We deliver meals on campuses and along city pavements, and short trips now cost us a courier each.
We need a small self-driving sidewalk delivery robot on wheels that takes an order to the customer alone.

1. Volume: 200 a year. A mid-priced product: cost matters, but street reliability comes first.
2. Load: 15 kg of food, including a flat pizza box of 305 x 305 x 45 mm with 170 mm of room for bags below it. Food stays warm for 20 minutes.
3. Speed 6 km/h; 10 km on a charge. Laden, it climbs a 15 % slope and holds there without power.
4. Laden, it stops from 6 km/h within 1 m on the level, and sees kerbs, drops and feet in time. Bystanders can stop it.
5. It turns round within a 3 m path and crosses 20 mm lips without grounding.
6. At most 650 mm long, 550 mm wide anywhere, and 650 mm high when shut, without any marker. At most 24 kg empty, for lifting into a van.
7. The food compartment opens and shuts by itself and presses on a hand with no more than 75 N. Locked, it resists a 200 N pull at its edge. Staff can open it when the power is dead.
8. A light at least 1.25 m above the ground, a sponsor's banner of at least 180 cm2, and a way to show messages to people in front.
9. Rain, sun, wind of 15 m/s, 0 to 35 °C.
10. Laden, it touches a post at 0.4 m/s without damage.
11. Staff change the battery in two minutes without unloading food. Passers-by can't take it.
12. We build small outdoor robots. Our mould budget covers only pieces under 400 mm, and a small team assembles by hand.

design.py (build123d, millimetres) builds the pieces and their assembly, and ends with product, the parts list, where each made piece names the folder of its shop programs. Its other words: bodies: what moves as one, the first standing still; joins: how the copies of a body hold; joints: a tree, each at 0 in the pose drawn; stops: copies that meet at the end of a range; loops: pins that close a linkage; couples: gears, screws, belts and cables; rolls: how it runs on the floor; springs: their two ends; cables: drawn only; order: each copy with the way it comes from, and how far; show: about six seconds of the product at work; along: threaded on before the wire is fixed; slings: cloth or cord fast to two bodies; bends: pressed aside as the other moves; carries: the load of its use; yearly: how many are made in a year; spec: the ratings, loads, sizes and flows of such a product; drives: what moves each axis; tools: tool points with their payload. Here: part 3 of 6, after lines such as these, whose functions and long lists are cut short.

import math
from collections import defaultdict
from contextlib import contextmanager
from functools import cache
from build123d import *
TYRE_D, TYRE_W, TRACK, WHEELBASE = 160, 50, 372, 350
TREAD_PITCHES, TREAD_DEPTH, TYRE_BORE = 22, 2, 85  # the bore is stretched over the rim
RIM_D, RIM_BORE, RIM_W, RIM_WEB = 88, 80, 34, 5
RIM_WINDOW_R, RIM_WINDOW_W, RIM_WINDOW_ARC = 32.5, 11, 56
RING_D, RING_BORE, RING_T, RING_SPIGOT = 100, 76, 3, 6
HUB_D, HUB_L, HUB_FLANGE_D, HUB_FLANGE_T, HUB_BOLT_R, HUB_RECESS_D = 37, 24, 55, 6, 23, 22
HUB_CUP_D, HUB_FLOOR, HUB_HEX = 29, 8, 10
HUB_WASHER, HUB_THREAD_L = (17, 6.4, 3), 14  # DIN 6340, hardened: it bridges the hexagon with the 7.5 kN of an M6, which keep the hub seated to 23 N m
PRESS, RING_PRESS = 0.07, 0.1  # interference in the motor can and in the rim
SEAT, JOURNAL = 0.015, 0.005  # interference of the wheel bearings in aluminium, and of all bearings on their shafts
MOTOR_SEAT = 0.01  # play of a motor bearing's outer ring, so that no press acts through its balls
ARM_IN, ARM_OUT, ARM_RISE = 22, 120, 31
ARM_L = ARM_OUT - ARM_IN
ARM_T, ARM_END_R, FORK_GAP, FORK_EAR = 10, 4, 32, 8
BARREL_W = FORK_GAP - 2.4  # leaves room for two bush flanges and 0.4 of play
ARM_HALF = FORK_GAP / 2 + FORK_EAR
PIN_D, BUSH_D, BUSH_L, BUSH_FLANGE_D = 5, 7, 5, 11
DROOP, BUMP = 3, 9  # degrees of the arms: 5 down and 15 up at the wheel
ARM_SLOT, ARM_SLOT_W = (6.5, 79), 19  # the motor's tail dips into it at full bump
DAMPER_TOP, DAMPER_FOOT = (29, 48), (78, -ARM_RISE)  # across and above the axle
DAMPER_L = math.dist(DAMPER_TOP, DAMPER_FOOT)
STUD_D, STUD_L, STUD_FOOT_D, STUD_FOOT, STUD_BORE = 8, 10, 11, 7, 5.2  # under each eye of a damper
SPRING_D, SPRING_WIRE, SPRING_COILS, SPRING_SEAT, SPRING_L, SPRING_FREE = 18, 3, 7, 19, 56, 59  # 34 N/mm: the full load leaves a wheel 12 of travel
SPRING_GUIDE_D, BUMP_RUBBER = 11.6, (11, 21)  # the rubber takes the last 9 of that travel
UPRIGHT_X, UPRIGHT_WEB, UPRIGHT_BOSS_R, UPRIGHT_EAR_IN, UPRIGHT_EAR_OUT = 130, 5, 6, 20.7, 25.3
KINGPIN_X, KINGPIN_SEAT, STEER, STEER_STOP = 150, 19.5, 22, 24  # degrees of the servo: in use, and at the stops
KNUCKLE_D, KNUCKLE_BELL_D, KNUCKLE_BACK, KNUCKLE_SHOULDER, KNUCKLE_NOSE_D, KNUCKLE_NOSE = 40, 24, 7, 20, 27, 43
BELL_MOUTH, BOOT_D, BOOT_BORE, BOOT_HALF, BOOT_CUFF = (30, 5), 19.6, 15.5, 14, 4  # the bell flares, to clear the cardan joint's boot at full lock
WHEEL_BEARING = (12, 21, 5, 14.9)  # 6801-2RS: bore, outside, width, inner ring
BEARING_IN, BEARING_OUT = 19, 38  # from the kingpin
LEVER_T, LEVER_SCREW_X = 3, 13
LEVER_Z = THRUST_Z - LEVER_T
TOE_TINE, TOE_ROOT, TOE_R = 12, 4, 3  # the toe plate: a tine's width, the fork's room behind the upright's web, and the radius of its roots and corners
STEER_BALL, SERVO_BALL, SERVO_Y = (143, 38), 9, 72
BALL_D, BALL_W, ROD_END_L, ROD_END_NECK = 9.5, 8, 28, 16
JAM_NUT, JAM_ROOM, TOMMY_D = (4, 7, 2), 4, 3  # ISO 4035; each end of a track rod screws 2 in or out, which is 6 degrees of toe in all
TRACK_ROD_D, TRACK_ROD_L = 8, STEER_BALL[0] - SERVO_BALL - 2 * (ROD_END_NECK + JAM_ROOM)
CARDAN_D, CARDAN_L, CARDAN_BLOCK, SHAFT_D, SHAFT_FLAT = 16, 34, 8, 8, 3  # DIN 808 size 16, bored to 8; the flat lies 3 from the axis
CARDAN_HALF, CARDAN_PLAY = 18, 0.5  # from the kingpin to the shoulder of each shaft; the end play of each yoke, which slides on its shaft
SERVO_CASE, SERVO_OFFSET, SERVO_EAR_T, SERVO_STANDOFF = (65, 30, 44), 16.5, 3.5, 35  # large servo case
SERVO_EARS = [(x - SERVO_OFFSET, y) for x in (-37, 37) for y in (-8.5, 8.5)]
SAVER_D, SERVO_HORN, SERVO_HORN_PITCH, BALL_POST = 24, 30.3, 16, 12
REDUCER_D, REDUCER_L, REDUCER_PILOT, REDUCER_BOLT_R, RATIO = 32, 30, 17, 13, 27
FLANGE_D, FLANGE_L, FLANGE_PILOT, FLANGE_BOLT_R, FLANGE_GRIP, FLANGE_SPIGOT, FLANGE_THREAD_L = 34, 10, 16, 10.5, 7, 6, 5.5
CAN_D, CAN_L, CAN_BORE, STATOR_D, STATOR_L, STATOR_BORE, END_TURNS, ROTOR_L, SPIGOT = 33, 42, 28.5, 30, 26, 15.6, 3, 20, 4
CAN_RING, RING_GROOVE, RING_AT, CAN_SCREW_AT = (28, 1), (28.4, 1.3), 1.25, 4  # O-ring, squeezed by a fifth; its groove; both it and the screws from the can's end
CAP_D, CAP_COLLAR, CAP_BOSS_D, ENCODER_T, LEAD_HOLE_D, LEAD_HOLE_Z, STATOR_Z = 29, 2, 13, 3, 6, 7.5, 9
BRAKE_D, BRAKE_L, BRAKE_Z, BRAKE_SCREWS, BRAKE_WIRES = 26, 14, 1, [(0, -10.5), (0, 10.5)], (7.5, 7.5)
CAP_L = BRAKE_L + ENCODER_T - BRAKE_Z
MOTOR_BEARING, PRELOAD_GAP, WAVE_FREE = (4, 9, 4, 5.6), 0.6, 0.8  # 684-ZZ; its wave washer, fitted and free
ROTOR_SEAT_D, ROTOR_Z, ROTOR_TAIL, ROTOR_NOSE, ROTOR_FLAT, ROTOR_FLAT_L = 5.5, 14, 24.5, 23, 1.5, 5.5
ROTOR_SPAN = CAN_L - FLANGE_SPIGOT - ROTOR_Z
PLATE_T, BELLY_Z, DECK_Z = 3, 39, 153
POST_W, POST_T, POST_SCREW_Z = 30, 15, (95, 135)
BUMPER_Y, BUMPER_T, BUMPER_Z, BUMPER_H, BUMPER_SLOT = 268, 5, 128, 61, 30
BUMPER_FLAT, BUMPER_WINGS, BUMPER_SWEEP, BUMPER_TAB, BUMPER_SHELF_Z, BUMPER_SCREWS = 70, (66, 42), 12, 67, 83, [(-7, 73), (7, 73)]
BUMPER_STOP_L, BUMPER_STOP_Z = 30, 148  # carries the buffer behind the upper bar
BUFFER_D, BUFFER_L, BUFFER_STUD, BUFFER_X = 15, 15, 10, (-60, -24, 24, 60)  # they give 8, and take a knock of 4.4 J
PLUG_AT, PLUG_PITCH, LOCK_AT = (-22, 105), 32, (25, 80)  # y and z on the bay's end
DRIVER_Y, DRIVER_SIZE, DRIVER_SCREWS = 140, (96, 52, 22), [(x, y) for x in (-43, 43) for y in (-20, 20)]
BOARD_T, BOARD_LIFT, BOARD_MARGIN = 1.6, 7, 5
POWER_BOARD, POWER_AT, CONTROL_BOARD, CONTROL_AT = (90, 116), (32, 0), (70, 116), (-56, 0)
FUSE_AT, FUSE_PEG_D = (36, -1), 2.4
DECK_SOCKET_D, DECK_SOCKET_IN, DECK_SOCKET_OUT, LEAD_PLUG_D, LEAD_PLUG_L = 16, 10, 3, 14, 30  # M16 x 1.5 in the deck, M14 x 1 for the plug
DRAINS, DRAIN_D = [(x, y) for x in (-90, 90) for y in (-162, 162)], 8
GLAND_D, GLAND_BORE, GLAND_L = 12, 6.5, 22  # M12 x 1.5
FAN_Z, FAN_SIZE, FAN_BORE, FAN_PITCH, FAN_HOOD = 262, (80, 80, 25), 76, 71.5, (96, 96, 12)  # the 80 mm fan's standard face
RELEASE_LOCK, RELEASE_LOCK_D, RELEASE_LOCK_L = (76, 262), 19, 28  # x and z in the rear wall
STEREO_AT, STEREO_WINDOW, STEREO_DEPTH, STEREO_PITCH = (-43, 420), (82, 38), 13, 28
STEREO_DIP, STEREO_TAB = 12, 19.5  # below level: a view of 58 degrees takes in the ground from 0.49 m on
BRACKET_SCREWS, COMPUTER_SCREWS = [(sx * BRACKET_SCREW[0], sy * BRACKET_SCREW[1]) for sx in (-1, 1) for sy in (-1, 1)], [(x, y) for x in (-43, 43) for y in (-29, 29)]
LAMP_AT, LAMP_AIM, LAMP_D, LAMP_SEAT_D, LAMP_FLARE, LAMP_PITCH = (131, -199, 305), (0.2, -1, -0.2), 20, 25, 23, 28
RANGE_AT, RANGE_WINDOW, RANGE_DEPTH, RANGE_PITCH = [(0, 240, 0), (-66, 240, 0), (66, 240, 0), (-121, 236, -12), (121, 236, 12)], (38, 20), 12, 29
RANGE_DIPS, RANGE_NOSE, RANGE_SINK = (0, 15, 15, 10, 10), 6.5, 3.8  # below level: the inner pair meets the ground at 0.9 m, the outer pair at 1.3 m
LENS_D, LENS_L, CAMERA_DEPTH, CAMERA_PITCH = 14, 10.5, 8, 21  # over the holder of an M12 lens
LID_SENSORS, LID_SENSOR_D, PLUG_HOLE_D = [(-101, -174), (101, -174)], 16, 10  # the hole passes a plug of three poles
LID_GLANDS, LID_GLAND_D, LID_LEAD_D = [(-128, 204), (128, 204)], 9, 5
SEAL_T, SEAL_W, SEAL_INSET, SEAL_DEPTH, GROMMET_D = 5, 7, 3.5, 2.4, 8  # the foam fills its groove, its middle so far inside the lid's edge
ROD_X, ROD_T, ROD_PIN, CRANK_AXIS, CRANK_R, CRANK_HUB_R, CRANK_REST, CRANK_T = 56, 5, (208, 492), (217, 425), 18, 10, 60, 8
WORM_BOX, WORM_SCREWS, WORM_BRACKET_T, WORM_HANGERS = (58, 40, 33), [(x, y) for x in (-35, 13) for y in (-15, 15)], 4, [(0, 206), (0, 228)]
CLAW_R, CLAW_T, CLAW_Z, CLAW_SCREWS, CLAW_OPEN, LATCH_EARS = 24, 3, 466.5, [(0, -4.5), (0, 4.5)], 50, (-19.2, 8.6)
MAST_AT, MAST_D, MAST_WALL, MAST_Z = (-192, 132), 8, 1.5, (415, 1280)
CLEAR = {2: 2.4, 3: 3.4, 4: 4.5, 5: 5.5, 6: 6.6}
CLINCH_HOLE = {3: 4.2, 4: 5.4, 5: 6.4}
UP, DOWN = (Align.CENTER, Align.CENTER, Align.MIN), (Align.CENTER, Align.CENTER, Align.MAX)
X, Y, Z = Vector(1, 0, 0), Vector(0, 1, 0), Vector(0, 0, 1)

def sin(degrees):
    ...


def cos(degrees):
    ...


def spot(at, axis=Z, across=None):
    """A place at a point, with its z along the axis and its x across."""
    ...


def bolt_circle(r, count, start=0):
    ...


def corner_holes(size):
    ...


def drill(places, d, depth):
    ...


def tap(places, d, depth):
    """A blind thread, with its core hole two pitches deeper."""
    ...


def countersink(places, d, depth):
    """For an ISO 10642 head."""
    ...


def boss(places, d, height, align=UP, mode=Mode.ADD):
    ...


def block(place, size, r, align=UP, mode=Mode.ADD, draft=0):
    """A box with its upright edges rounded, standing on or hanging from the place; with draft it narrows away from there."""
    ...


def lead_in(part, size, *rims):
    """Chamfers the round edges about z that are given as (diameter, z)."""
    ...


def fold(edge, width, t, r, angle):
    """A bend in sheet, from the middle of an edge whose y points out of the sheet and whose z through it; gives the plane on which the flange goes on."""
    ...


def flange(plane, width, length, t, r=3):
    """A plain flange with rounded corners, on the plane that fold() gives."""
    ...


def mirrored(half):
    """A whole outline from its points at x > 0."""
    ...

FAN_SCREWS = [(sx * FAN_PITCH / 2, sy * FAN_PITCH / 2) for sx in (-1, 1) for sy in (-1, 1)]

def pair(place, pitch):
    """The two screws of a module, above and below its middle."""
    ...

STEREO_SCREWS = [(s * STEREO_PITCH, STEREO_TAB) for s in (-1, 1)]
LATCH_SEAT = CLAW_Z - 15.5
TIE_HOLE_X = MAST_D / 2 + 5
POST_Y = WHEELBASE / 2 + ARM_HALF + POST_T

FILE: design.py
def bumper_blank(span):
    """Lies on its front face, about the middle of its slot: two swept wings, and a tab bent back to the post."""
    t, wing_r, half = BUMPER_T, 40, BUMPER_H / 2
    tab = BUMPER_Z - BUMPER_SHELF_Z - 2 * t
    reach = BUMPER_Y - POST_Y - 4 * t
    with BuildPart() as loop:
        with BuildSketch():
            Polygon(*mirrored([(BUMPER_TAB, -tab), (BUMPER_TAB, -half), (BUMPER_FLAT, -half), (BUMPER_FLAT, half)]), align=None)
        extrude(amount=t)
        for s in (-1, 1):
            with BuildSketch(fold(spot((s * BUMPER_FLAT, 0, 0), Z, -s * Y), BUMPER_H, t, wing_r, BUMPER_SWEEP)):
                SlotOverall(2 * span, BUMPER_H, rotation=90)
                split(bisect_by=Plane.XZ, keep=Keep.BOTTOM)
            extrude(amount=t)
        shelf = fold(spot((0, -tab, 0), Z, -X), 2 * BUMPER_TAB, t, t, 90)
        with BuildSketch(shelf):
            Polygon(*mirrored([(BUMPER_TAB, 0), (BUMPER_TAB - 6, reach / 3), (POST_W / 2 + 6, reach)]), align=None)
        extrude(amount=t)
        foot = fold(shelf.location * Pos(0, reach), POST_W + 12, t, t, -90)
        flange(foot, POST_W + 12, 14, t)
        drill([(x, z - BUMPER_Z, BUMPER_Y - POST_Y) for x, z in BUMPER_SCREWS], CLEAR[4], t)
    return loop.part


def bumper_slot(span):
    return 2 * (BUMPER_FLAT + span - 9), BUMPER_SLOT


def bumper(span):
    with BuildPart() as loop:
        add(bumper_blank(span))
        block((0, 0, 0), (*bumper_slot(span), 40), BUMPER_SLOT, mode=Mode.SUBTRACT)
    return loop.part


def make_front_bumper():
    return bumper(BUMPER_WINGS[0])


def make_rear_bumper():
    return bumper(BUMPER_WINGS[1])


# Suspension, steering and wheels


def arm_blank():
    r = ARM_T / 2
    with BuildPart() as arm:
        with BuildSketch() as plan:
            half = [(-r, BARREL_W / 2), (20, BARREL_W / 2), (38, ARM_HALF), (ARM_L + r, ARM_HALF), (ARM_L + r, FORK_GAP / 2), (ARM_L - 12, FORK_GAP / 2)]
            Polygon(*half, *[(x, -y) for x, y in reversed(half)], align=None)
            fillet(plan.vertices().filter_by_position(Axis.X, 1, ARM_L - 1), 4.5)
            with Locations((sum(ARM_SLOT) / 2, 0)):
                RectangleRounded(ARM_SLOT[1] - ARM_SLOT[0], ARM_SLOT_W, 4.5, mode=Mode.SUBTRACT)
        extrude(amount=r, both=True)
    return arm.part


def make_arm():
    """From its inner pivot along x: a barrel for two bushes, and a fork for the upright."""
    with BuildPart() as arm:
        add(arm_blank())
        ends = arm.edges().filter_by(Axis.Y).group_by(Axis.X)
        fillet(ends[0] + ends[-1], ARM_END_R)
        drill([spot((0, -ARM_HALF, 0), -Y)], BUSH_D, 2 * ARM_HALF)
        drill([spot((ARM_L, -ARM_HALF, 0), -Y)], PIN_D, ARM_HALF)
        drill([spot((ARM_L, ARM_HALF, 0), Y)], 4, ARM_HALF)
        tap([spot((DAMPER_FOOT[0] - ARM_IN, -ARM_HALF, 0), -Y)], 5, 10)
    return arm.part


def make_damper_stud():
    """Clamped to arm or bulkhead, so that its foot takes the bending and the screw only the tension"""
    with BuildPart() as stud:
        boss([(0, 0, 0)], STUD_FOOT_D, STUD_FOOT)
        boss([(0, 0, STUD_FOOT)], STUD_D - 0.05, STUD_L)
        drill([(0, 0, STUD_FOOT + STUD_L)], STUD_BORE, STUD_FOOT + STUD_L)
        lead_in(stud, 0.3, (STUD_D - 0.05, STUD_FOOT + STUD_L), (STUD_FOOT_D, STUD_FOOT))
    return stud.part


def make_upright():
    """About the wheel's axis, from the reducer's face along x."""
    pivot, pin, r = ARM_OUT - UPRIGHT_X, KINGPIN_X - UPRIGHT_X, UPRIGHT_BOSS_R
    with BuildPart() as upright:
        with BuildSketch(Plane.XZ) as side:
            half = [(0, ARM_RISE - r - 1), (pivot, ARM_RISE - r), (pivot, ARM_RISE + r), (pivot + 4, ARM_RISE + r - 0.5), (pin - 7, UPRIGHT_EAR_OUT), (pin + 7, UPRIGHT_EAR_OUT), (pin + 7, UPRIGHT_EAR_IN), (UPRIGHT_WEB, UPRIGHT_EAR_IN)]
            Polygon(*half, *[(x, -z) for x, z in reversed(half)], align=None)
            fillet([v for v in side.vertices() if v.X in (0, UPRIGHT_WEB)], 4.2)
            fillet([v for v in side.vertices() if v.X == pin - 7], 6)
            with Locations((pivot, ARM_RISE), (pivot, -ARM_RISE)):
                Circle(r)
        extrude(amount=BARREL_W / 2, both=True)
        drill([spot((pivot, -BARREL_W / 2, k * ARM_RISE), -Y) for k in (-1, 1)], BUSH_D, BARREL_W)
        drill([(pin, 0, UPRIGHT_EAR_OUT)], BUSH_D, 2 * UPRIGHT_EAR_OUT)
        drill([spot((UPRIGHT_WEB, 0, 0), X)], REDUCER_PILOT + 0.05, UPRIGHT_WEB)
        countersink([spot((UPRIGHT_WEB, y, z), X) for y, z in bolt_circle(REDUCER_BOLT_R, 4, 45)], 3, UPRIGHT_WEB)
    return upright.part


@cache
def knuckle_blank():
    outside, width = WHEEL_BEARING[1] - SEAT, WHEEL_BEARING[2]
    with BuildPart() as blank:
        boss([(0, 0, -KNUCKLE_BACK)], KNUCKLE_D, KNUCKLE_BACK + KNUCKLE_SHOULDER)
        boss([(0, 0, 0)], KNUCKLE_NOSE_D, KNUCKLE_NOSE)
        drill([(0, 0, KNUCKLE_NOSE)], WHEEL_BEARING[1] - 3, KNUCKLE_NOSE)
        drill([(0, 0, KNUCKLE_NOSE)], outside, KNUCKLE_NOSE - BEARING_OUT)
        drill([(0, 0, BEARING_IN + width)], outside, BEARING_IN + width)
        drill([(0, 0, BEARING_IN - 1)], KNUCKLE_BELL_D, BEARING_IN - 1 + KNUCKLE_BACK)
        with Locations((0, 0, -KNUCKLE_BACK)):
            Cone(BELL_MOUTH[0] / 2, KNUCKLE_BELL_D / 2, BELL_MOUTH[1], align=UP, mode=Mode.SUBTRACT)
        lead_in(blank, 0.5, (KNUCKLE_D, -KNUCKLE_BACK), (KNUCKLE_D, KNUCKLE_SHOULDER), (KNUCKLE_NOSE_D, KNUCKLE_NOSE), (outside, KNUCKLE_NOSE), (outside, BEARING_IN - 1))
    return blank.part


def make_knuckle():
    """A bell round the cardan joint and a nose with the wheel's bearings; the kingpins lie along x"""
    with BuildPart() as knuckle:
        add(knuckle_blank())
        with Locations((LEVER_Z, 0, 0), (-KINGPIN_SEAT - 5, 0, 0)):
            Box(5, KNUCKLE_D, 3 * KNUCKLE_SHOULDER, align=(Align.MIN, Align.CENTER, Align.CENTER), mode=Mode.SUBTRACT)
        drill([spot((LEVER_Z, 0, z), X) for z in (0, LEVER_SCREW_X)] + [spot((-KINGPIN_SEAT, 0, 0), -X)], 4, 12)
    return knuckle.part


def knuckle_angle(steering):
    """How far the left knuckle turns for so many degrees of the servo."""
    arm = Vector(STEER_BALL[0] - KINGPIN_X, STEER_BALL[1])
    ball = Vector(SERVO_BALL, STEER_BALL[1] - SERVO_Y).rotate(Axis.Z, steering) + Vector(-KINGPIN_X, SERVO_Y)
    spread = math.acos((ball.length**2 + arm.length**2 - (STEER_BALL[0] - SERVO_BALL) ** 2) / (2 * ball.length * arm.length))
    return math.degrees(math.atan2(ball.Y, ball.X) - spread - math.atan2(arm.Y, arm.X))


def make_steering_arm():
    """From the kingpin; turned over for the other side. At full lock one of its two horns lies on the upright's flank"""
    ball = (STEER_BALL[0] - KINGPIN_X, STEER_BALL[1])
    tip, root, flank = UPRIGHT_X - KINGPIN_X, UPRIGHT_X - KINGPIN_X + UPRIGHT_WEB + 3, BARREL_W / 2
    horn = lambda k, *points: [tuple(Vector(x, k * y).rotate(Axis.Z, -knuckle_angle(-k * STEER_STOP)))[:2] for x, y in points]
    with BuildPart() as arm:
        with BuildSketch() as outline:
            lever = [(LEVER_SCREW_X + 6, -7), (LEVER_SCREW_X + 6, 5), (ball[0] + 7, ball[1] - 8), (ball[0] + 7, ball[1] + 7), (ball[0] - 7, ball[1] + 7), (ball[0] - 7, ball[1] - 6)]
            Polygon(*lever, *horn(1, (tip, flank), (root, flank)), *horn(-1, (root, flank), (tip, flank), (tip, flank + 7), (root + 6, flank + 7)), align=None)
            fillet(outline.vertices().filter_by(lambda v: v.X > root / 2 + 3 or v.Y > ball[1] - 7), 5)
            fillet(outline.vertices().filter_by(lambda v: v.X < root / 2 + 3 and v.Y < ball[1] - 13), 1.2)
        extrude(amount=LEVER_T)
        drill([(0, 0, LEVER_T), (LEVER_SCREW_X, 0, LEVER_T), (*ball, LEVER_T)], 4.1, LEVER_T)
    return arm.part


def make_toe_plate():
    """In place of a steering arm at the rear: its fork straddles the upright and keeps the wheel straight"""
    tips, gap = UPRIGHT_X - KINGPIN_X, BARREL_W / 2 + 0.15
    root = tips + UPRIGHT_WEB + TOE_ROOT
    with BuildPart() as plate:
        with BuildSketch() as outline:
            half = [(root, gap), (tips, gap), (tips, gap + TOE_TINE), (-8, gap + TOE_TINE), (LEVER_SCREW_X + 6, 6)]
            Polygon(*half, *[(x, -y) for x, y in reversed(half)], align=None)
            fillet([v for v in outline.vertices() if v.X == tips], 1)
            fillet([v for v in outline.vertices() if v.X >= root], TOE_R)
        extrude(amount=LEVER_T)
        drill([(0, 0, LEVER_T), (LEVER_SCREW_X, 0, LEVER_T)], 4.1, LEVER_T)
    return plate.part


def make_servo_lever():
    """From the servo's axis"""
    reach = STEER_BALL[1] - SERVO_Y
    with BuildPart() as lever:
        with BuildSketch() as outline:
            Polygon(*mirrored([(SERVO_BALL + 7, reach - 7), (SERVO_BALL + 7, reach + 7), (15, -12), (15, 8)]), align=None)
            fillet(outline.vertices(), 5)
        extrude(amount=LEVER_T)
        drill([(s * SERVO_HORN_PITCH / 2, 0, LEVER_T) for s in (-1, 1)], CLEAR[4], LEVER_T)
        drill([(s * SERVO_BALL, reach, LEVER_T) for s in (-1, 1)], 4.1, LEVER_T)
    return lever.part


TOMMY_AT = spot((TRACK_ROD_D / 2, 0, TRACK_ROD_L / 4), X)


def track_rod_blank():
    with BuildPart() as rod:
        Cylinder(TRACK_ROD_D / 2, TRACK_ROD_L)
        lead_in(rod, 0.5, (TRACK_ROD_D, TRACK_ROD_L / 2), (TRACK_ROD_D, -TRACK_ROD_L / 2))
        tap([spot((0, 0, s * TRACK_ROD_L / 2), s * Z) for s in (-1, 1)], 4, ROD_END_L - ROD_END_NECK)
    return rod.part


def make_track_rod():
    """A turnbuckle: M4 left-hand at the end nearer the cross hole, right-hand at the other. A pin in that hole sets the toe, and two jam nuts keep it"""
    with BuildPart() as rod:
        add(track_rod_blank())
        drill([TOMMY_AT], TOMMY_D, TRACK_ROD_D)
    return rod.part


HUB_SEAT = KNUCKLE_NOSE + 1.5  # from the kingpin to the hub's floor, over a shim
STUB_END, STUB_SPIGOT = HUB_SEAT + HUB_FLOOR - 0.5, 9.5


@cache
def stub_blank():
    bore, _, _, ring = WHEEL_BEARING
    with BuildPart() as blank:
        boss([(0, 0, CARDAN_HALF)], SHAFT_D - 0.03, STUB_SPIGOT, DOWN)
        boss([(0, 0, CARDAN_HALF)], ring - 0.4, BEARING_IN - CARDAN_HALF)
        boss([(0, 0, BEARING_IN)], bore + JOURNAL, STUB_END - BEARING_IN)
        lead_in(blank, 0.5, (SHAFT_D - 0.03, CARDAN_HALF - STUB_SPIGOT), (bore + JOURNAL, STUB_END))
        tap([(0, 0, STUB_END)], 6, HUB_THREAD_L)
    return blank.part


def make_stub_axle():
    """From the kingpin: a flat for the cardan joint, a hexagon for the hub"""
    with BuildPart() as axle:
        add(stub_blank())
        with Locations((SHAFT_FLAT, 0, CARDAN_HALF)):
            Box(3, SHAFT_D, STUB_SPIGOT, align=(Align.MIN, Align.CENTER, Align.MAX), mode=Mode.SUBTRACT)
        with BuildSketch(Plane.XY.offset(HUB_SEAT - 0.5)):
            Circle(HUB_HEX)
            RegularPolygon(HUB_HEX / 2 - 0.02, 6, major_radius=False, mode=Mode.SUBTRACT)
        extrude(amount=HUB_FLOOR, mode=Mode.SUBTRACT)
    return axle.part


HUB_FLOOR_Z = KINGPIN_X + HUB_SEAT - TRACK / 2


@cache
def hub_blank():
    with BuildPart() as blank:
        boss([(0, 0, 0)], HUB_D, HUB_L)
        boss([(0, 0, 0)], HUB_FLANGE_D, HUB_FLANGE_T, DOWN)
        drill([(0, 0, HUB_FLOOR_Z)], HUB_CUP_D, HUB_FLOOR_Z + HUB_FLANGE_T)
        drill([(0, 0, HUB_L)], HUB_RECESS_D, HUB_L - HUB_FLOOR_Z - HUB_FLOOR)
        drill([(0, 0, HUB_L)], HUB_HEX, HUB_L)
        lead_in(blank, 1, (HUB_D, HUB_L), (HUB_RECESS_D, HUB_L))
        lead_in(blank, 0.5, (HUB_FLANGE_D, -HUB_FLANGE_T), (HUB_CUP_D, -HUB_FLANGE_T))
    return blank.part


def make_hub():
    """From the wheel's middle plane."""
    with BuildPart() as hub:
        add(hub_blank())
        with BuildSketch():
            RegularPolygon(HUB_HEX / 2 + 0.02, 6, major_radius=False)
        extrude(amount=HUB_L, mode=Mode.SUBTRACT)
        drill(bolt_circle(HUB_BOLT_R, 3), 4, HUB_FLANGE_T)
    return hub.part


@cache
def rim_blank():
    with BuildPart() as blank:
        Cylinder(RIM_D / 2, RIM_W)
        drill([(0, 0, 0)], RIM_BORE, RIM_W)
        drill([spot((0, 0, RIM_WEB), -Z)], RIM_BORE, RIM_W)
        drill([(0, 0, RIM_WEB)], HUB_D + 0.05, RIM_WEB)
        lead_in(blank, 0.5, *[(d, s * RIM_W / 2) for d in (RIM_D, RIM_BORE) for s in (-1, 1)], (HUB_D + 0.05, 0))
    return blank.part


def make_rim():
    with BuildPart() as rim:
        add(rim_blank())
        with BuildSketch():
            for k in range(3):
                SlotArc(CenterArc((0, 0), RIM_WINDOW_R, 60 + 120 * k - RIM_WINDOW_ARC / 2, RIM_WINDOW_ARC, mode=Mode.PRIVATE), RIM_WINDOW_W)
        extrude(amount=RIM_WEB, mode=Mode.SUBTRACT)
        drill([(x, y, RIM_WEB) for x, y in bolt_circle(HUB_BOLT_R, 3)], CLEAR[4], RIM_WEB)
    return rim.part


def make_tyre_ring():
    """Pressed into the rim; two of them hold the tyre."""
    with BuildPart() as ring:
        boss([(0, 0, 0)], RING_D, RING_T)
        boss([(0, 0, 0)], RIM_BORE + RING_PRESS, RING_SPIGOT, DOWN)
        drill([(0, 0, RING_T)], RING_BORE, RING_T + RING_SPIGOT)
        lead_in(ring, 1, (RING_D, RING_T), (RING_BORE, RING_T))
        lead_in(ring, 0.5, (RIM_BORE + RING_PRESS, -RING_SPIGOT))
    return ring.part


def can_screws(z, d):
    """Three across the joint of can and flange, between the reducer's screws; they clock the can."""
    return [spot((x, y, z), (x, y, 0), Z) for x, y in bolt_circle(d / 2, 3, 60)]


FLANGE_THREADS, CAN_SCREWS = can_screws(-FLANGE_L - CAN_SCREW_AT, STATOR_D), can_screws(CAN_L - CAN_SCREW_AT, CAN_D)


def flange_blank():
    back, seat = -FLANGE_L - FLANGE_SPIGOT, MOTOR_BEARING[1] + MOTOR_SEAT
    with BuildPart() as blank:
        boss([(0, 0, 0)], FLANGE_PILOT - 0.03, 1.5)
        boss([(0, 0, 0)], FLANGE_D, FLANGE_L, DOWN)
        boss([(0, 0, back)], STATOR_D - 0.03, FLANGE_SPIGOT)
        drill([(0, 0, 1.5)], 7, 1.5 - back)
        drill([(0, 0, back + MOTOR_BEARING[2])], seat, MOTOR_BEARING[2])
        lead_in(blank, 0.4, (STATOR_D - 0.03, back), (seat, back), (FLANGE_D, 0), (FLANGE_PILOT - 0.03, 1.5))
    return blank.part


def make_motor_flange():
    """The bright band between reducer and motor, from the reducer's face; the O-ring in its spigot seals the can."""
    with BuildPart() as end:
        add(flange_blank())
        with BuildSketch(Plane.XY.offset(-FLANGE_L - RING_AT)):
            Circle(STATOR_D / 2)
            Circle(RING_GROOVE[0] / 2, mode=Mode.SUBTRACT)
        extrude(amount=RING_GROOVE[1] / 2, both=True, mode=Mode.SUBTRACT)
        drill(bolt_circle(FLANGE_BOLT_R, 3), CLEAR[3], FLANGE_GRIP)
        drill([(x, y, -FLANGE_GRIP) for x, y in bolt_circle(FLANGE_BOLT_R, 3)], 6, FLANGE_L)
        tap(FLANGE_THREADS, 2, FLANGE_THREAD_L)
    return end.part


def can_blank():
    with BuildPart() as blank:
        boss([(0, 0, 0)], CAN_D, CAN_L)
        drill([(0, 0, CAN_L)], CAN_BORE, CAN_L)
        drill([(0, 0, CAN_L)], STATOR_D, CAN_L - STATOR_Z - END_TURNS)  # the stator's stack stands on this shoulder
        lead_in(blank, 0.3, (CAN_BORE, 0), (STATOR_D, CAN_L))
    return blank.part


def make_motor_can():
    with BuildPart() as can:
        add(can_blank())
        drill([spot((0, CAN_D / 2, LEAD_HOLE_Z), Y)], LEAD_HOLE_D, 5)
        countersink(CAN_SCREWS, 2, 3)
    return can.part


def cap_blank():
    top, seat = SPIGOT + MOTOR_BEARING[2], MOTOR_BEARING[1] + MOTOR_SEAT
    with BuildPart() as blank:
        boss([(0, 0, 0)], CAP_D, CAP_L, DOWN)
        boss([(0, 0, 0)], CAN_D, CAP_COLLAR, DOWN)
        boss([(0, 0, 0)], CAN_BORE + PRESS, SPIGOT)
        boss([(0, 0, 0)], CAP_BOSS_D, top)
        drill([(0, 0, top)], seat, MOTOR_BEARING[2] + PRELOAD_GAP)
        drill([(0, 0, top)], 7, top)
        drill([(0, 0, BRAKE_Z)], BRAKE_D + 0.1, BRAKE_Z + CAP_L)
        lead_in(blank, 0.4, (CAN_BORE + PRESS, SPIGOT), (seat, top), (BRAKE_D + 0.1, -CAP_L), (CAP_D, -CAP_L), (CAN_D, -CAP_COLLAR))
    return blank.part


def make_motor_cap():
    """Holds the tail bearing, and in its cup the brake and the encoder; from the can's end."""
    with BuildPart() as cap:
        add(cap_blank())
        drill([(*BRAKE_WIRES, SPIGOT)], 3, SPIGOT - BRAKE_Z)
        drill([(x, y, SPIGOT) for x, y in BRAKE_SCREWS], 2, SPIGOT - BRAKE_Z)
    return cap.part

def rotor_shaft_blank():
    d = MOTOR_BEARING[0] + JOURNAL
    with BuildPart() as shaft:
        boss([(0, 0, 0)], ROTOR_SEAT_D, ROTOR_SPAN)
        boss([(0, 0, -ROTOR_TAIL)], d, ROTOR_TAIL + ROTOR_SPAN + ROTOR_NOSE)
        lead_in(shaft, 0.3, (d, -ROTOR_TAIL), (d, ROTOR_SPAN + ROTOR_NOSE))
    return shaft.part


def make_rotor_shaft():
    """From the rotor's shoulder, with a flat for the reducer's sun and one for the brake's disc"""
    with BuildPart() as shaft:
        add(rotor_shaft_blank())
        with Locations((ROTOR_FLAT, 0, ROTOR_SPAN + ROTOR_NOSE), (ROTOR_FLAT, 0, ROTOR_FLAT_L - ROTOR_TAIL)):
            Box(1, ROTOR_SEAT_D, ROTOR_FLAT_L, align=(Align.MIN, Align.CENTER, Align.MAX), mode=Mode.SUBTRACT)
    return shaft.part


def board(size):
    with BuildPart() as bare:
        block((0, 0, 0), (*size, BOARD_T), 3)
        drill([(x, y, BOARD_T) for x, y in corner_holes(size)], 3.2, BOARD_T)
    return bare.part


def make_power_board():
    """Fuses, contactor, brake relay and the 12 V converter"""
    with BuildPart() as bare:
        add(board(POWER_BOARD))
        drill([(*FUSE_AT, BOARD_T)], FUSE_PEG_D, BOARD_T)
    return bare.part


def make_control_board():
    """Watchdog and real-time controller, with the outputs for lid, servos and lamps"""
    return board(CONTROL_BOARD)




def hexagon(z, across, height, mode=Mode.ADD):
    with BuildSketch(Plane.XY.offset(z), mode=Mode.PRIVATE) as outline:
        RegularPolygon(across / 2, 6, major_radius=False)
    extrude(outline.sketch, amount=height, mode=mode)


def make_screw(kind, d, length):
    with BuildPart() as screw:
        boss([(0, 0, 0)], d, length, DOWN)
        if kind == "ISO4762":
            boss([(0, 0, 0)], {2: 3.8, 3: 5.5, 4: 7, 5: 8.5}[d], d)
            chamfer(screw.edges().group_by(Axis.Z)[-1], d / 10)
            hexagon(d, {2: 1.5, 3: 2.5, 4: 3, 5: 4}[d], -0.55 * d, Mode.SUBTRACT)
        elif kind == "ISO7380":
            with BuildSketch(Plane.XZ):
                with BuildLine():
                    dome = RadiusArc((0.95 * d, 0.08 * d), (0.39 * d, 0.55 * d), -1.1 * d)
                    Polyline(dome @ 1, (0, 0.55 * d), (0, 0), (0.95 * d, 0), dome @ 0)
                make_face()
            revolve(axis=Axis.Z)
            hexagon(0.55 * d, {3: 2, 4: 2.5, 5: 3, 6: 4}[d], -0.33 * d, Mode.SUBTRACT)
        elif kind == "ISO10642":
            Cone(d / 2, 1.12 * d, 0.62 * d, align=DOWN)
            hexagon(0, {2: 1.3, 3: 2, 4: 2.5, 5: 3}[d], -0.4 * d, Mode.SUBTRACT)
        elif kind == "TAPPING":
            boss([(0, 0, 0)], 1.9 * d, 0.83 * d)
            fillet(screw.edges().group_by(Axis.Z)[-1], 0.35 * d)
            with Locations((0, 0, 0.83 * d)):
                for turn in (0, 90):
                    Box(d, 0.25 * d, 0.8 * d, rotation=(0, 0, turn), mode=Mode.SUBTRACT)
        else:
            hexagon(0, d / 2, -0.4 * d, Mode.SUBTRACT)
        chamfer(screw.edges().group_by(Axis.Z)[0], (0.4 if kind == "TAPPING" else 0.12) * d)
    return screw.part


def make_security_screw(d, length):
    """The pin in its socket keeps common keys out."""
    with BuildPart() as screw:
        add(make_screw("ISO7380", d, length))
        boss([(0, 0, 0)], d / 4, 0.5 * d)
    return screw.part


def make_lock_bolt():
    """Its round, hardened head gives pliers no hold, and takes only its own key."""
    with BuildPart() as bolt:
        boss([(0, 0, 0)], 5, 10, DOWN)
        Cone(7, 5, 7, align=UP)
        lead_in(bolt, 0.6, (5, -10))
        drill([(x, y, 7) for x, y in bolt_circle(3, 5)[:4]], 1.6, 3)
    return bolt.part


def make_o_ring(bore, cord):
    with BuildPart() as ring:
        Torus((bore + cord) / 2, cord / 2)
    return ring.part


def make_sleeve(outside, bore, length):
    with BuildPart() as sleeve:
        boss([(0, 0, 0)], outside, length)
        drill([(0, 0, length)], bore, length)
    return sleeve.part


def make_disc(d, height):
    with BuildPart() as disc:
        boss([(0, 0, 0)], d, height)
    return disc.part


def make_nut(d, across, height):
    with BuildPart() as nut:
        hexagon(0, across, height)
        drill([(0, 0, height)], d, height)
    return nut.part


def make_lock_nut(d, across, height):
    with BuildPart() as nut:
        hexagon(0, across, 0.8 * d)
        boss([(0, 0, 0)], across - 0.5, height)
        drill([(0, 0, height)], d, height)
    return nut.part


def make_clinch_nut(d):
    with BuildPart() as nut:
        boss([(0, 0, 0)], {4: 7.9, 5: 8.7}[d], 2)
        boss([(0, 0, 0)], CLINCH_HOLE[d], 0.9, DOWN)
        drill([(0, 0, 2)], d, 3)
    return nut.part


def make_shoulder_screw(length):
    with BuildPart() as screw:
        boss([(0, 0, 0)], 4, 8, DOWN)
        boss([(0, 0, 0)], PIN_D - 0.02, length)
        boss([(0, 0, length)], 9, 4)
        lead_in(screw, 0.4, (9, length + 4), (4, -8))
        hexagon(length + 4, 2.5, -2, Mode.SUBTRACT)
    return screw.part


def make_bush():
    with BuildPart() as bush:
        boss([(0, 0, 0)], BUSH_FLANGE_D, 1)
        boss([(0, 0, 0)], BUSH_D, BUSH_L - 1, DOWN)
        lead_in(bush, 0.3, (BUSH_D, 1 - BUSH_L))
        drill([(0, 0, 1)], PIN_D + 0.03, BUSH_L)
    return bush.part


def make_headed_pin(d, length):
    with BuildPart() as pin:
        boss([(0, 0, 0)], d, length, DOWN)
        boss([(0, 0, 0)], 1.6 * d, 1.5)
        lead_in(pin, 0.5, (d, -length))
    return pin.part


def make_bumper_stop():
    with BuildPart() as stop:
        hexagon(0, 7, BUMPER_STOP_L)
        boss([(0, 0, 0)], 4, 8, DOWN)
        drill([(0, 0, BUMPER_STOP_L)], 4, BUFFER_STUD + 2)
    return stop.part


def make_buffer():
    with BuildPart() as buffer:
        boss([(0, 0, 0)], BUFFER_D, BUFFER_L)
        boss([(0, 0, 0)], 4, BUFFER_STUD, DOWN)
        lead_in(buffer, 0.5, (BUFFER_D, BUFFER_L), (4, -BUFFER_STUD))
    return buffer.part


def make_drain_valve():
    """From the deck's top; its bill lets water out and no spray in."""
    with BuildPart() as valve:
        boss([(0, 0, 0), (0, 0, -PLATE_T - 1)], DRAIN_D + 3, 1)
        boss([(0, 0, 0)], DRAIN_D, PLATE_T + 3, DOWN)
        block((0, 0, -PLATE_T - 3), (DRAIN_D - 1, 2.4, 5), 1, DOWN)
        drill([(0, 0, 1)], DRAIN_D - 3, PLATE_T + 3)
        block((0, 0, 0), (DRAIN_D - 3, 0.4, PLATE_T + 8), 0.1, DOWN, Mode.SUBTRACT)
    return valve.part


def make_deck_socket():
    """From the deck's underside."""
    with BuildPart() as socket:
        hexagon(0, 19, DECK_SOCKET_OUT)
        boss([(0, 0, 0)], DECK_SOCKET_D, DECK_SOCKET_IN, DOWN)
        boss([(0, 0, DECK_SOCKET_OUT)], LEAD_PLUG_D, 9)
    return socket.part


def make_lead_plug():
    with BuildPart() as plug:
        boss([(0, 0, 0)], LEAD_PLUG_D + 3, 13)
        boss([(0, 0, 0)], LEAD_PLUG_D - 1, LEAD_PLUG_L)
        lead_in(plug, 2, (LEAD_PLUG_D - 1, LEAD_PLUG_L))
        drill([spot((0, 0, 0), -Z)], LEAD_PLUG_D, 10)
    return plug.part


def make_grommet():
    """From the panel's outer face."""
    with BuildPart() as grommet:
        boss([(0, 0, 0), (0, 0, -3.3)], 12, 1.8)
        fillet(grommet.edges(), 0.7)
        boss([(0, 0, 0)], GROMMET_D, 1.5, DOWN)
        drill([(0, 0, 1.8)], 5, 5.1)
    return grommet.part


def make_lead_grommet():
    """From the collar's top; its lips wipe the lead that slides through it."""
    with BuildPart() as grommet:
        boss([(0, 0, 0)], LID_GLAND_D + 5, 1.5)
        fillet(grommet.edges().group_by(Axis.Z)[-1], 1)
        boss([(0, 0, 0)], LID_GLAND_D, 6, DOWN)
        drill([(0, 0, 1.5)], LID_LEAD_D, 7.5)
    return grommet.part


def make_fan():
    """From its inlet face."""
    depth = FAN_SIZE[2]
    with BuildPart() as fan:
        block((0, 0, 0), FAN_SIZE, 4)
        drill([(0, 0, depth)], FAN_BORE, depth)
        drill([(x, y, depth) for x, y in FAN_SCREWS], CLEAR[4], depth)
        boss([(0, 0, 2)], 32, depth - 2)
        for turn in (45, 135):
            block(Rot(0, 0, turn) * Pos(0, 0, depth), (FAN_BORE + 2, 3, 2), 1, DOWN)
        with Locations(*[Rot(0, 0, k * 360 / 7) * Pos(25, 0, 11) * Rot(50, 0, 0) for k in range(7)]):
            Box(22, 18, 1)
    return fan.part


def make_fan_hood():
    """From the wall; its louvres hang down over the filter mat."""
    depth = FAN_HOOD[2]
    with BuildPart() as hood:
        block((0, 0, 0), FAN_HOOD, 8)
        fillet(hood.edges().group_by(Axis.Z)[-1], 2)
        drill([(0, 0, depth - 6)], FAN_BORE, depth)
        drill([spot((x, y, 0), -Z) for x, y in FAN_SCREWS], 4, depth - 3)
        with Locations(*[Pos(0, 7 * k, depth - 3) * Rot(40, 0, 0) for k in range(-4, 5)]):
            Box(FAN_PITCH - 10, 3.6, 12, mode=Mode.SUBTRACT)
    return hood.part


def make_release_lock():
    """From the wall; the cord's sheath seats in the side of its tail."""
    with BuildPart() as lock:
        boss([(0, 0, 0)], RELEASE_LOCK_D, RELEASE_LOCK_L, DOWN)
        boss([(0, 0, 0)], RELEASE_LOCK_D + 5, 3)
        lead_in(lock, 1.5, (RELEASE_LOCK_D + 5, 3))
        block((0, 0, 3), (2, 8, 10), 0.5, DOWN, Mode.SUBTRACT)  # keyway
        drill([spot((-RELEASE_LOCK_D / 2, 0, 4 - RELEASE_LOCK_L), -X)], 3.1, 5)
    return lock.part


def make_cable_gland():
    with BuildPart() as gland:
        with BuildSketch():
            RegularPolygon(7.5, 6, major_radius=False)
        extrude(amount=3.5)
        boss([(0, 0, -8)], GLAND_D, 14)
        boss([(0, 0, 5.5)], 16.7, GLAND_L - 5.5)
        chamfer(gland.edges().group_by(Axis.Z)[-1], 4.9, 2.3)
        drill([(0, 0, GLAND_L)], GLAND_BORE, GLAND_L + 8)
    return gland.part


def make_antenna():
    with BuildPart() as antenna:
        block((0, 0, 0), (12, 68, 1.6), 2)
        block((0, 0, 0), (3.2, 64, 38), 1)
    return antenna.part


def make_lid_sensor():
    with BuildPart() as sensor:
        boss([(0, 0, 0)], LID_SENSOR_D - 0.1, 5)
        fillet(sensor.edges().group_by(Axis.Z)[-1], 1)
        drill([(0, 0, 5)], 7, 2)
    return sensor.part


HINGE_CLIP, ROD_CLIP = (3.2, 7.3, 0.6), (4, 9.3, 0.7)  # DIN 6799: groove, outside, thickness


def make_clevis_pin(d, grip, clip):
    with BuildPart() as pin:
        add(make_headed_pin(d, grip + 3))
        with BuildSketch(Plane.XY.offset(-grip - 0.15)):
            Circle(d)
            Circle(clip[0] / 2, mode=Mode.SUBTRACT)
        extrude(amount=-clip[2] - 0.05, mode=Mode.SUBTRACT)
    return pin.part


def make_e_clip(groove, outside, t):
    with BuildPart() as clip:
        add(make_sleeve(outside, groove, t))
        Box(0.85 * groove, outside, 2, align=(Align.CENTER, Align.MAX, Align.CENTER), mode=Mode.SUBTRACT)
    return clip.part


def make_insert(length):
    with BuildPart() as insert:
        boss([(0, 0, 0)], 4, length, DOWN)
        drill([(0, 0, 0)], 3, length)
    return insert.part


def make_inner_ring(bearing):
    return make_sleeve(bearing[3], bearing[0], bearing[2])


def make_outer_ring(bearing):
    return make_sleeve(bearing[1], bearing[3] + 0.1, bearing[2])


def make_tyre():
    r, w = TYRE_D / 2, TYRE_W / 2
    with BuildPart() as tyre:
        with BuildSketch(Plane.XZ) as section:
            with BuildLine():
                foot = Polyline((RING_D / 2 + 0.3, RIM_W / 2), (TYRE_BORE / 2, RIM_W / 2), (TYRE_BORE / 2, -RIM_W / 2), (RING_D / 2 + 0.3, -RIM_W / 2))
                walls = [ThreePointArc((RING_D / 2 + 0.3, s * RIM_W / 2), (r - 19, s * w), (r - 7.5, s * (w - 4.5))) for s in (-1, 1)]
                ThreePointArc(walls[0] @ 1, (r, 0), walls[1] @ 1)
            make_face()
            fillet([v for v in section.vertices() if v.X > r - 10], 7)
            with Locations((r, -4.5), (r, 0), (r, 4.5)):
                Rectangle(2 * TREAD_DEPTH, 1.3, mode=Mode.SUBTRACT)
        revolve(axis=Axis.Z)
        grooves = []
        for s in (-1, 1):
            with BuildSketch(spot((r - 3 - TREAD_DEPTH, 0, s * 14), (cos(30), 0, s * sin(30)), s * Z), mode=Mode.PRIVATE) as groove:
                with BuildLine():
                    lead = ThreePointArc((-7, -s * 11), (1, -s * 1), (11, s * 4))
                    ThreePointArc(lead @ 1, (-1, s * 2.5), lead @ 0)
                make_face()
            cutter = extrude(groove.sketch, amount=8, dir=(cos(30), 0, s * sin(30)), mode=Mode.PRIVATE)
            grooves += [cutter.rotate(Axis.Z, (k + s / 4) * 360 / TREAD_PITCHES) for k in range(TREAD_PITCHES)]
        add(grooves, mode=Mode.SUBTRACT)
    return tyre.part


def damper_length(degrees):
    arm = DAMPER_FOOT[0] - ARM_IN
    return math.dist(DAMPER_TOP, (ARM_IN + arm * cos(degrees), -ARM_RISE + arm * sin(degrees)))


DAMPER_STROKE = (round(DAMPER_L - damper_length(-DROOP), 2), round(DAMPER_L - damper_length(BUMP), 2))
PISTON_Z, PISTON_H = 52, 4


def damper_eye(z):
    with Locations(spot((0, 0, z), Y)):
        Cylinder(6.5, STUD_L - 0.4)
        Cylinder(STUD_D / 2, STUD_L, mode=Mode.SUBTRACT)


def make_damper_body():
    """Along z from the lower eye; the piston meets the ends of its bore at full droop, and at full bump once the rubber is squeezed by a fifth."""
    collar = SPRING_SEAT + SPRING_L
    with BuildPart() as body:
        boss([(0, 0, PISTON_Z - 7)], SPRING_GUIDE_D, collar - PISTON_Z + 7)
        boss([(0, 0, collar)], SPRING_D + 1, 3)
        boss([(0, 0, collar)], 14, 9)
        boss([(0, 0, collar)], 8, DAMPER_L - collar - 3)
        damper_eye(DAMPER_L)
        drill([(0, 0, PISTON_Z + PISTON_H + DAMPER_STROKE[1])], 9.1, PISTON_H + DAMPER_STROKE[1] - DAMPER_STROKE[0])
        drill([(0, 0, PISTON_Z)], 4.05, 8)
    return body.part


def make_damper_rod():
    with BuildPart() as rod:
        boss([(0, 0, 3)], 8, 10)
        with Locations((0, 0, SPRING_SEAT - 2)):
            Cone(4, SPRING_D / 2, 5, align=DOWN)
        boss([(0, 0, SPRING_SEAT)], SPRING_D, 2, DOWN)
        boss([(0, 0, SPRING_SEAT)], SPRING_GUIDE_D, 2)
        boss([(0, 0, SPRING_SEAT)], 4, PISTON_Z - SPRING_SEAT)
        boss([(0, 0, PISTON_Z)], 9, PISTON_H)
        damper_eye(0)
    return rod.part


def make_spring():
    """Its ends are ground flat."""
    with BuildPart() as spring:
        with BuildLine():
            coil = Helix(SPRING_L / (SPRING_COILS + 2), SPRING_L, (SPRING_D - SPRING_WIRE) / 2)
        with BuildSketch(Plane(coil @ 0, z_dir=coil % 0)):
            Circle(SPRING_WIRE / 2)
        sweep(is_frenet=True)
        split(bisect_by=Plane.XY, keep=Keep.TOP)
        split(bisect_by=Plane.XY.offset(SPRING_L), keep=Keep.BOTTOM)
    return spring.part


def flatted(z, length, play=0, mode=Mode.ADD):
    """A length of the 8 shaft with its flat, or a bore for it."""
    with BuildSketch(Plane.XY.offset(z), mode=Mode.PRIVATE) as section:
        Circle(SHAFT_D / 2 + play)
        with Locations((SHAFT_FLAT + play, 0)):
            Rectangle(3, SHAFT_D, align=(Align.MIN, Align.CENTER), mode=Mode.SUBTRACT)
    extrude(section.sketch, amount=length, mode=mode)


def make_reducer_case():
    """From its output face."""
    with BuildPart() as case:
        with BuildSketch():
            Circle(REDUCER_D / 2 + 1.5)
            with PolarLocations(REDUCER_D / 2 + 1.5, 16):
                Rectangle(3, 3, mode=Mode.SUBTRACT)
        extrude(amount=-REDUCER_L)
        boss([(0, 0, 0)], REDUCER_PILOT, 1.5)
        drill([(0, 0, 1.5)], 12.05, 10)
        drill([(0, 0, -8)], 26, 14)
        drill([(0, 0, -20)], FLANGE_PILOT, REDUCER_L - 20)
        drill(bolt_circle(REDUCER_BOLT_R, 4, 45), 3, 6.5)
        drill([spot((x, y, -REDUCER_L), -Z) for x, y in bolt_circle(FLANGE_BOLT_R, 3)], 3, 6.5)
    return case.part


def make_reducer_carrier():
    face = KINGPIN_X - CARDAN_HALF - UPRIGHT_X
    with BuildPart() as carrier:
        boss([(0, 0, -8.1)], 25.5, 13.8, DOWN)
        boss([(0, 0, face)], 12, face + 9, DOWN)
        flatted(face, STUB_SPIGOT)
        drill([(0, 0, -17.5)], 8.4, 5)
    return carrier.part


def flatted_hub(length):
    """For the rotor shaft's flat."""
    with BuildPart() as hub:
        add(make_sleeve(8, MOTOR_BEARING[0] + 0.04, length))
        with Locations((ROTOR_FLAT + 0.02, 0, 0)):
            Box(1, MOTOR_BEARING[0], length, align=(Align.MIN, Align.CENTER, Align.MIN))
    return hub.part


def make_sun():
    return flatted_hub(10)


BRAKE_DISC_Z = ROTOR_Z - ROTOR_TAIL - BRAKE_Z


def make_brake_body():
    """Coil, springs, armature and cover plate, from the face that it is screwed on by."""
    with BuildPart() as body:
        boss([(0, 0, 0)], BRAKE_D, BRAKE_L, DOWN)
        lead_in(body, 0.4, (BRAKE_D, 0))
        drill([(0, 0, 0)], MOTOR_BEARING[0] + 0.6, BRAKE_L)
        drill([(0, 0, BRAKE_DISC_Z + 5.5)], 8.4, BRAKE_L)
        drill([(0, 0, BRAKE_DISC_Z + 2.6)], 17.4, 1.7)
        drill(BRAKE_SCREWS, CLEAR[2], BRAKE_L)
        drill([BRAKE_WIRES], 3, BRAKE_L)
    return body.part


def make_brake_disc():
    with BuildPart() as disc:
        add(make_sleeve(17, 7, 1.5).moved(Pos(0, 0, 1)))
        add(flatted_hub(5))
    return disc.part


def make_encoder():
    with BuildPart() as encoder:
        boss([(0, 0, 0)], BRAKE_D, ENCODER_T)
        drill([(x, y, ENCODER_T) for x, y in BRAKE_SCREWS], CLEAR[2], ENCODER_T)
    return encoder.part


def make_stator():
    """Nine wound teeth in a laminated ring."""
    with BuildPart() as stator:
        with BuildSketch(Plane.XY.offset(END_TURNS)):
            Circle(STATOR_D / 2 - 0.02)
            Circle(STATOR_D / 2 - 2.5, mode=Mode.SUBTRACT)
        extrude(amount=STATOR_L - 2 * END_TURNS)
        for k in range(9):
            block(Rot(0, 0, 40 * k) * spot((STATOR_BORE / 2, 0, STATOR_L / 2), X), (STATOR_L, 5, (STATOR_D - STATOR_BORE) / 2 - 2), 5)
    return stator.part


def make_rotor():
    """From the can's end: the step in its hub lies on the shaft's shoulder, and the tail bearing on its neck."""
    neck, magnets = SPIGOT + MOTOR_BEARING[2], STATOR_Z + END_TURNS
    with BuildPart() as rotor:
        boss([(0, 0, magnets)], STATOR_BORE - 0.8, ROTOR_L)
        boss([(0, 0, neck)], ROTOR_SEAT_D, magnets - neck)
        drill([spot((0, 0, ROTOR_Z), -Z)], ROTOR_SEAT_D + 0.04, ROTOR_L)
        drill([(0, 0, ROTOR_Z)], MOTOR_BEARING[0] + 0.04, ROTOR_Z)
    return rotor.part


def make_cardan_yoke(pin):
    """From the joint's middle, its hub along z and its pin along x or y."""
    with BuildPart() as yoke:
        with Locations(spot((0, 0, 0), pin, Z)):
            Cylinder(CARDAN_BLOCK / 2, CARDAN_D)
            Box(CARDAN_BLOCK, CARDAN_BLOCK, CARDAN_D, align=(Align.MIN, Align.CENTER, Align.CENTER))
            Box(3 * CARDAN_BLOCK, 2 * CARDAN_BLOCK, CARDAN_BLOCK + 0.2, mode=Mode.SUBTRACT)
            Cylinder(1.52, CARDAN_D, mode=Mode.SUBTRACT)
        Cylinder(CARDAN_D / 2, 3 * CARDAN_HALF, mode=Mode.INTERSECT)
        boss([(0, 0, CARDAN_BLOCK - 0.5)], CARDAN_D, CARDAN_L / 2 - CARDAN_BLOCK + 0.5)
        flatted(CARDAN_HALF, -STUB_SPIGOT - CARDAN_PLAY, 0.01, Mode.SUBTRACT)
    return yoke.part


def make_cardan_block():
    with BuildPart() as cross:
        Box(CARDAN_BLOCK, CARDAN_BLOCK, CARDAN_BLOCK - 1)
        for axis in (X, Y):
            with Locations(spot((0, 0, 0), axis)):
                Cylinder(1.5, CARDAN_D - 1)
    return cross.part


def make_cardan_boot():
    """Bellows full of grease; each cuff is stretched by 3 % over its yoke, and has a ring crimped on."""
    neck, crest, fold = BOOT_BORE / 2, BOOT_D / 2, (BOOT_HALF - BOOT_CUFF) / 4
    waves = [(crest - 0.8 * (k % 2 == 0), k * fold) for k in range(-4, 5)]
    with BuildPart() as boot:
        with BuildSketch(Plane.XZ):
            inside = [(r - 0.8, z) for r, z in reversed(waves[1:-1])]
            cuff = lambda s: [(crest - 0.5, s * 4 * fold), (crest - 0.5, s * BOOT_HALF), (neck, s * BOOT_HALF), (neck, s * 4 * fold)][::s]
            Polygon(*waves[1:-1], *cuff(1), *inside, *cuff(-1), align=None)
        revolve(axis=Axis.Z)
    return boot.part


def make_rod_end():
    """Its ball's bore lies along z, its shank along x."""
    with BuildPart() as end:
        Cylinder(7, 5.2)
        boss([spot((5, 0, 0), X)], 5, ROD_END_NECK - 5)
        boss([spot((ROD_END_NECK - 3, 0, 0), X)], 7, 3)
        boss([spot((5, 0, 0), X)], 4, ROD_END_L - 5)
        Sphere(BALL_D / 2 + 0.03, mode=Mode.SUBTRACT)
    return end.part


def make_rod_end_ball():
    with BuildPart() as ball:
        Sphere(BALL_D / 2)
        Cylinder(2.8, BALL_W)
        Box(BALL_D, BALL_D, BALL_W, mode=Mode.INTERSECT)
        Cylinder(2.02, BALL_W, mode=Mode.SUBTRACT)
    return ball.part


SERVO_FACE = SERVO_CASE[2] - SERVO_STANDOFF + 1


def make_servo_case():
    """The underside of its ears lies on z = 0."""
    with BuildPart() as case:
        block((-SERVO_OFFSET, 0, SERVO_FACE), SERVO_CASE, 2, DOWN)
        block((-SERVO_OFFSET, 0, 0), (SERVO_CASE[0] + 17, SERVO_CASE[1] - 3, SERVO_EAR_T), 3)
        boss([(0, 0, SERVO_FACE)], 20, 2)
        drill([(x, y, SERVO_EAR_T) for x, y in SERVO_EARS], CLEAR[4], SERVO_EAR_T)
        drill([(0, 0, SERVO_FACE + 2)], 8.1, 12)
    return case.part


def make_servo_output():
    """Shaft and servo saver: a sprung cam in a sealed cup, which gives way to a knock on a wheel."""
    with BuildPart() as output:
        boss([(0, 0, SERVO_FACE - 9.9)], 8, 14)
        boss([(0, 0, SERVO_HORN)], SAVER_D, SERVO_HORN - SERVO_FACE - 3, DOWN)
        drill([(s * SERVO_HORN_PITCH / 2, 0, SERVO_HORN) for s in (-1, 1)], 4, 9)
    return output.part


def make_latch_servo_case():
    with BuildPart() as case:
        block((-5.3, 0, -15.9), (22.8, 12.2, 22.7), 1)
        block((-5.3, 0, 0), (32.3, 12.2, 2.5), 1)
        boss([(0, 0, 6.8)], 11.6, 4)
        drill([(x, 0, 2.5) for x in LATCH_EARS], 2.3, 2.5)
        drill([(0, 0, 10.8)], 4.9, 6)
    return case.part


def make_latch_servo_output():
    top = CLAW_Z - LATCH_SEAT
    with BuildPart() as output:
        boss([(0, 0, 4.9)], 4.8, 8)
        boss([(0, 0, top)], 13, 4, DOWN)
        drill([(x, y, top) for x, y in CLAW_SCREWS], 2, 4)
    return output.part


def make_worm_motor():
    """Its shaft lies along z through the gearbox, off its middle, its motor at -x."""
    length, width, height = WORM_BOX
    with BuildPart() as motor:
        block((18 - length / 2, 0, -height / 2), WORM_BOX, 4)
        boss([spot((18 - length, 0, 0), -X)], 31.5, 52)
        boss([spot((-34 - length, 0, 0), -X)], 28, 12)  # encoder
        Cylinder(6.5, height + 2)
        drill([(0, 0, height)], SHAFT_D + 0.1, 2 * height)
        Cylinder(12.2, 10.4, mode=Mode.SUBTRACT)
        drill([(x, y, height / 2) for x, y in WORM_SCREWS], 4, 7)
    return motor.part


CRANK_X = ROD_X - ROD_T / 2 - 0.3 - CRANK_T


def make_worm_shaft():
    reach = CRANK_X + CRANK_T
    with BuildPart() as shaft:
        Cylinder(SHAFT_D / 2, 2 * reach)
        Cylinder(12, 10)
        with Locations((-SHAFT_FLAT, 0, reach), (-SHAFT_FLAT, 0, -reach)):
            Box(3, SHAFT_D, 24, align=(Align.MAX, Align.CENTER, Align.CENTER), mode=Mode.SUBTRACT)
    return shaft.part


def ears(width, pitch, t=2):
    """The flange of a module, behind z = 0, with its two screw holes."""
    block((0, 0, 0), (width, pitch + 6, t), 2, DOWN)
    drill(pair(Location(), pitch), 2.4, t)


def make_camera():
    with BuildPart() as camera:
        ears(17, CAMERA_PITCH)
        boss([(0, 0, 0)], LENS_D, LENS_L)
        drill([(0, 0, LENS_L)], 7, 0.8)
        block((0, 0, -2), (10, 6, 3), 0.5, DOWN)  # socket
    return camera.part


def make_stereo_camera():
    with BuildPart() as camera:
        block((0, 0, 0), (84, 24, 20), 11, DOWN)
        block((0, STEREO_TAB - 4, 0), (2 * STEREO_PITCH + 8, 14, 2), 2, DOWN)
        drill([(x, y, 0) for x, y in STEREO_SCREWS], 2.4, 2)
        block((0, 0, 0), (69, 17, 2), 8.5)
        drill([(x, 0, 2) for x in (-26, -8, 12, 26)], 8, 1)
    return camera.part


def make_rangefinder():
    with BuildPart() as ranger:
        ears(20, RANGE_PITCH)
        block((0, 0, -5), (RANGE_WINDOW[0] - 0.6, RANGE_WINDOW[1] - 0.6, 5 + RANGE_NOSE), 4)
    return ranger.part


def make_lamp():
    with BuildPart() as lamp:
        ears(14, LAMP_PITCH)
        boss([(0, 0, -6)], LAMP_D, 13.5)
        fillet(lamp.edges().group_by(Axis.Z)[-1], 1.4)
    return lamp.part


def make_slab(length, width, height, r=1):
    with BuildPart() as slab:
        block((0, 0, 0), (length, width, height), r)
    return slab.part


def make_push_button():
    with BuildPart() as button:
        boss([(0, 0, 0)], 12, 16, DOWN)
        block((-3, 0, 0), (24, 17, 2.5), 5, draft=10)  # guard
        boss([(0, 0, 0)], 10, 4.5)
        fillet(button.edges().group_by(Axis.Z)[-1], 1.5)
    return button.part


def make_service_switch():
    with BuildPart() as switch:
        boss([(0, 0, 0)], 20, 17, DOWN)
        boss([(0, 0, 0)], 23, 2)
        boss([(0, 0, 0)], 16, 5)
    return switch.part


def make_main_switch():
    with BuildPart() as switch:
        boss([(0, 0, 0)], 20, 24, DOWN)
        boss([(0, 0, 0)], 23, 3)
        lead_in(switch, 1, (23, 3))
        block((0, 0, 3), (2, 8, 10), 0.5, DOWN, Mode.SUBTRACT)  # keyway
    return switch.part


def make_charge_socket():
    with BuildPart() as socket:
        boss([(0, 0, 0)], 20, 20, DOWN)
        boss([(0, 0, 0)], 24, 3)  # with its cap shut
        lead_in(socket, 1, (24, 3))
        block((0, -13, 1), (8, 6, 2), 1)
    return socket.part


PORT_ROWS = {
    -33: ("right side camera", "right camera", "stereo camera", "middle camera", "left camera", "left side camera"),
    -20: ("CAN", "rear camera", "speaker", "display", "modem", "power"),
}
PORTS, PORT_H = {name: (13 * (k - 2.5), y) for y, row in PORT_ROWS.items() for k, name in enumerate(row)} | {"tamper switch": (43, -10)}, 9


def make_computer():
    with BuildPart() as computer:
        block((0, 0, 0), (100, 80, BOARD_T), 3)
        drill([(x, y, BOARD_T) for x, y in COMPUTER_SCREWS], 3.2, BOARD_T)
        block((0, 12, BOARD_T), (70, 45, 7), 1)
        with Locations(*[(5 * k, 12, BOARD_T + 7) for k in range(-5, 6)]):
            Box(1.5, 40, 14, align=UP)
        block((0, 12, BOARD_T + 21), (40, 40, 10), 4)  # fan
        with Locations(*[(x, y, BOARD_T) for x, y in PORTS.values()]):
            Box(11, 8, PORT_H, align=UP)
    return computer.part


def make_motor_driver():
    length, width, height = DRIVER_SIZE
    with BuildPart() as driver:
        block((0, 0, 0), (length, width, 3), 3)
        block((0, 0, 3), (length - 20, width, height - 7), 2)
        with Locations(*[(6 * k, 0, height - 4) for k in range(-5, 6)]):
            Box(2, width - 6, 4, align=UP)
        with Locations(*[(s * (length / 2 - 7), 0, 3) for s in (-1, 1)]):
            Box(8, 24, 12, align=UP)  # sockets
        drill([(x, y, 3) for x, y in DRIVER_SCREWS], CLEAR[3], 3)
    return driver.part


PACK_SIZE, PACK_WALL = (164, 88, 77), 2

def make_battery_pack():
    """Eight by four cells of 18 x 65 between two holders, with the protection board on top, in a sealed case."""
    inside = [size - 2 * PACK_WALL for size in PACK_SIZE]
    with BuildPart() as pack:
        block((0, 0, 0), PACK_SIZE, 6)
        block((0, 0, PACK_WALL + 8), (*inside[:2], 53), 4, mode=Mode.SUBTRACT)
        boss([(19.5 * (i - 3.5), 19.5 * (j - 1.5), PACK_WALL + 2) for i in range(8) for j in range(4)], 18.3, 65)
    return pack.part


def make_battery_connector(height, way):
    """One half of the blind-mate pair, from its panel."""
    with BuildPart() as half:
        block((0, 0, 0), (PLUG_PITCH + 9, 14, 7), 3)
        block((0, 0, 0), (22, 12, height), 2)
        drill([spot((k * PLUG_PITCH / 2, 0, 0), -Z) for k in (-1, 1)], 3, 7)
        with Locations((-5, 0, height), (5, 0, height)):
            Cylinder(2 - 0.04 * way, 12 - way, mode=Mode.ADD if way > 0 else Mode.SUBTRACT)
    return half.part


def make_cable_tie():
    """Round the mast and through the banner."""
    with BuildPart() as tie:
        with BuildSketch():
            with BuildSketch(mode=Mode.PRIVATE) as inside:
                Circle(MAST_D / 2)
                with Locations((TIE_HOLE_X - 2, 0)):
                    Circle(1.4)
                make_hull()
            offset(inside.sketch, 0.8)
            add(inside.sketch, mode=Mode.SUBTRACT)
            with Locations((-MAST_D / 2 - 1.7, 0)):
                Rectangle(2.6, 3.6)
        extrude(amount=1.25, both=True)
    return tie.part


def make_standoff(d, across, length):
    with BuildPart() as standoff:
        hexagon(0, across, length)
        drill([(0, 0, length), spot((0, 0, 0), -Z)], d, 10)
    return standoff.part


# Where each copy stands, what it moves with, and when it goes in

PLACES, BODIES = defaultdict(list), defaultdict(list, frame=[])
JOINS, JOINTS, LOOPS, COUPLES, SPRINGS, DRIVES, STOPS, TYRES, BENDS, SLINGS = [], [], [], [], [], [], [], [], [], []
ORDER = []
BENCHES = [ORDER]
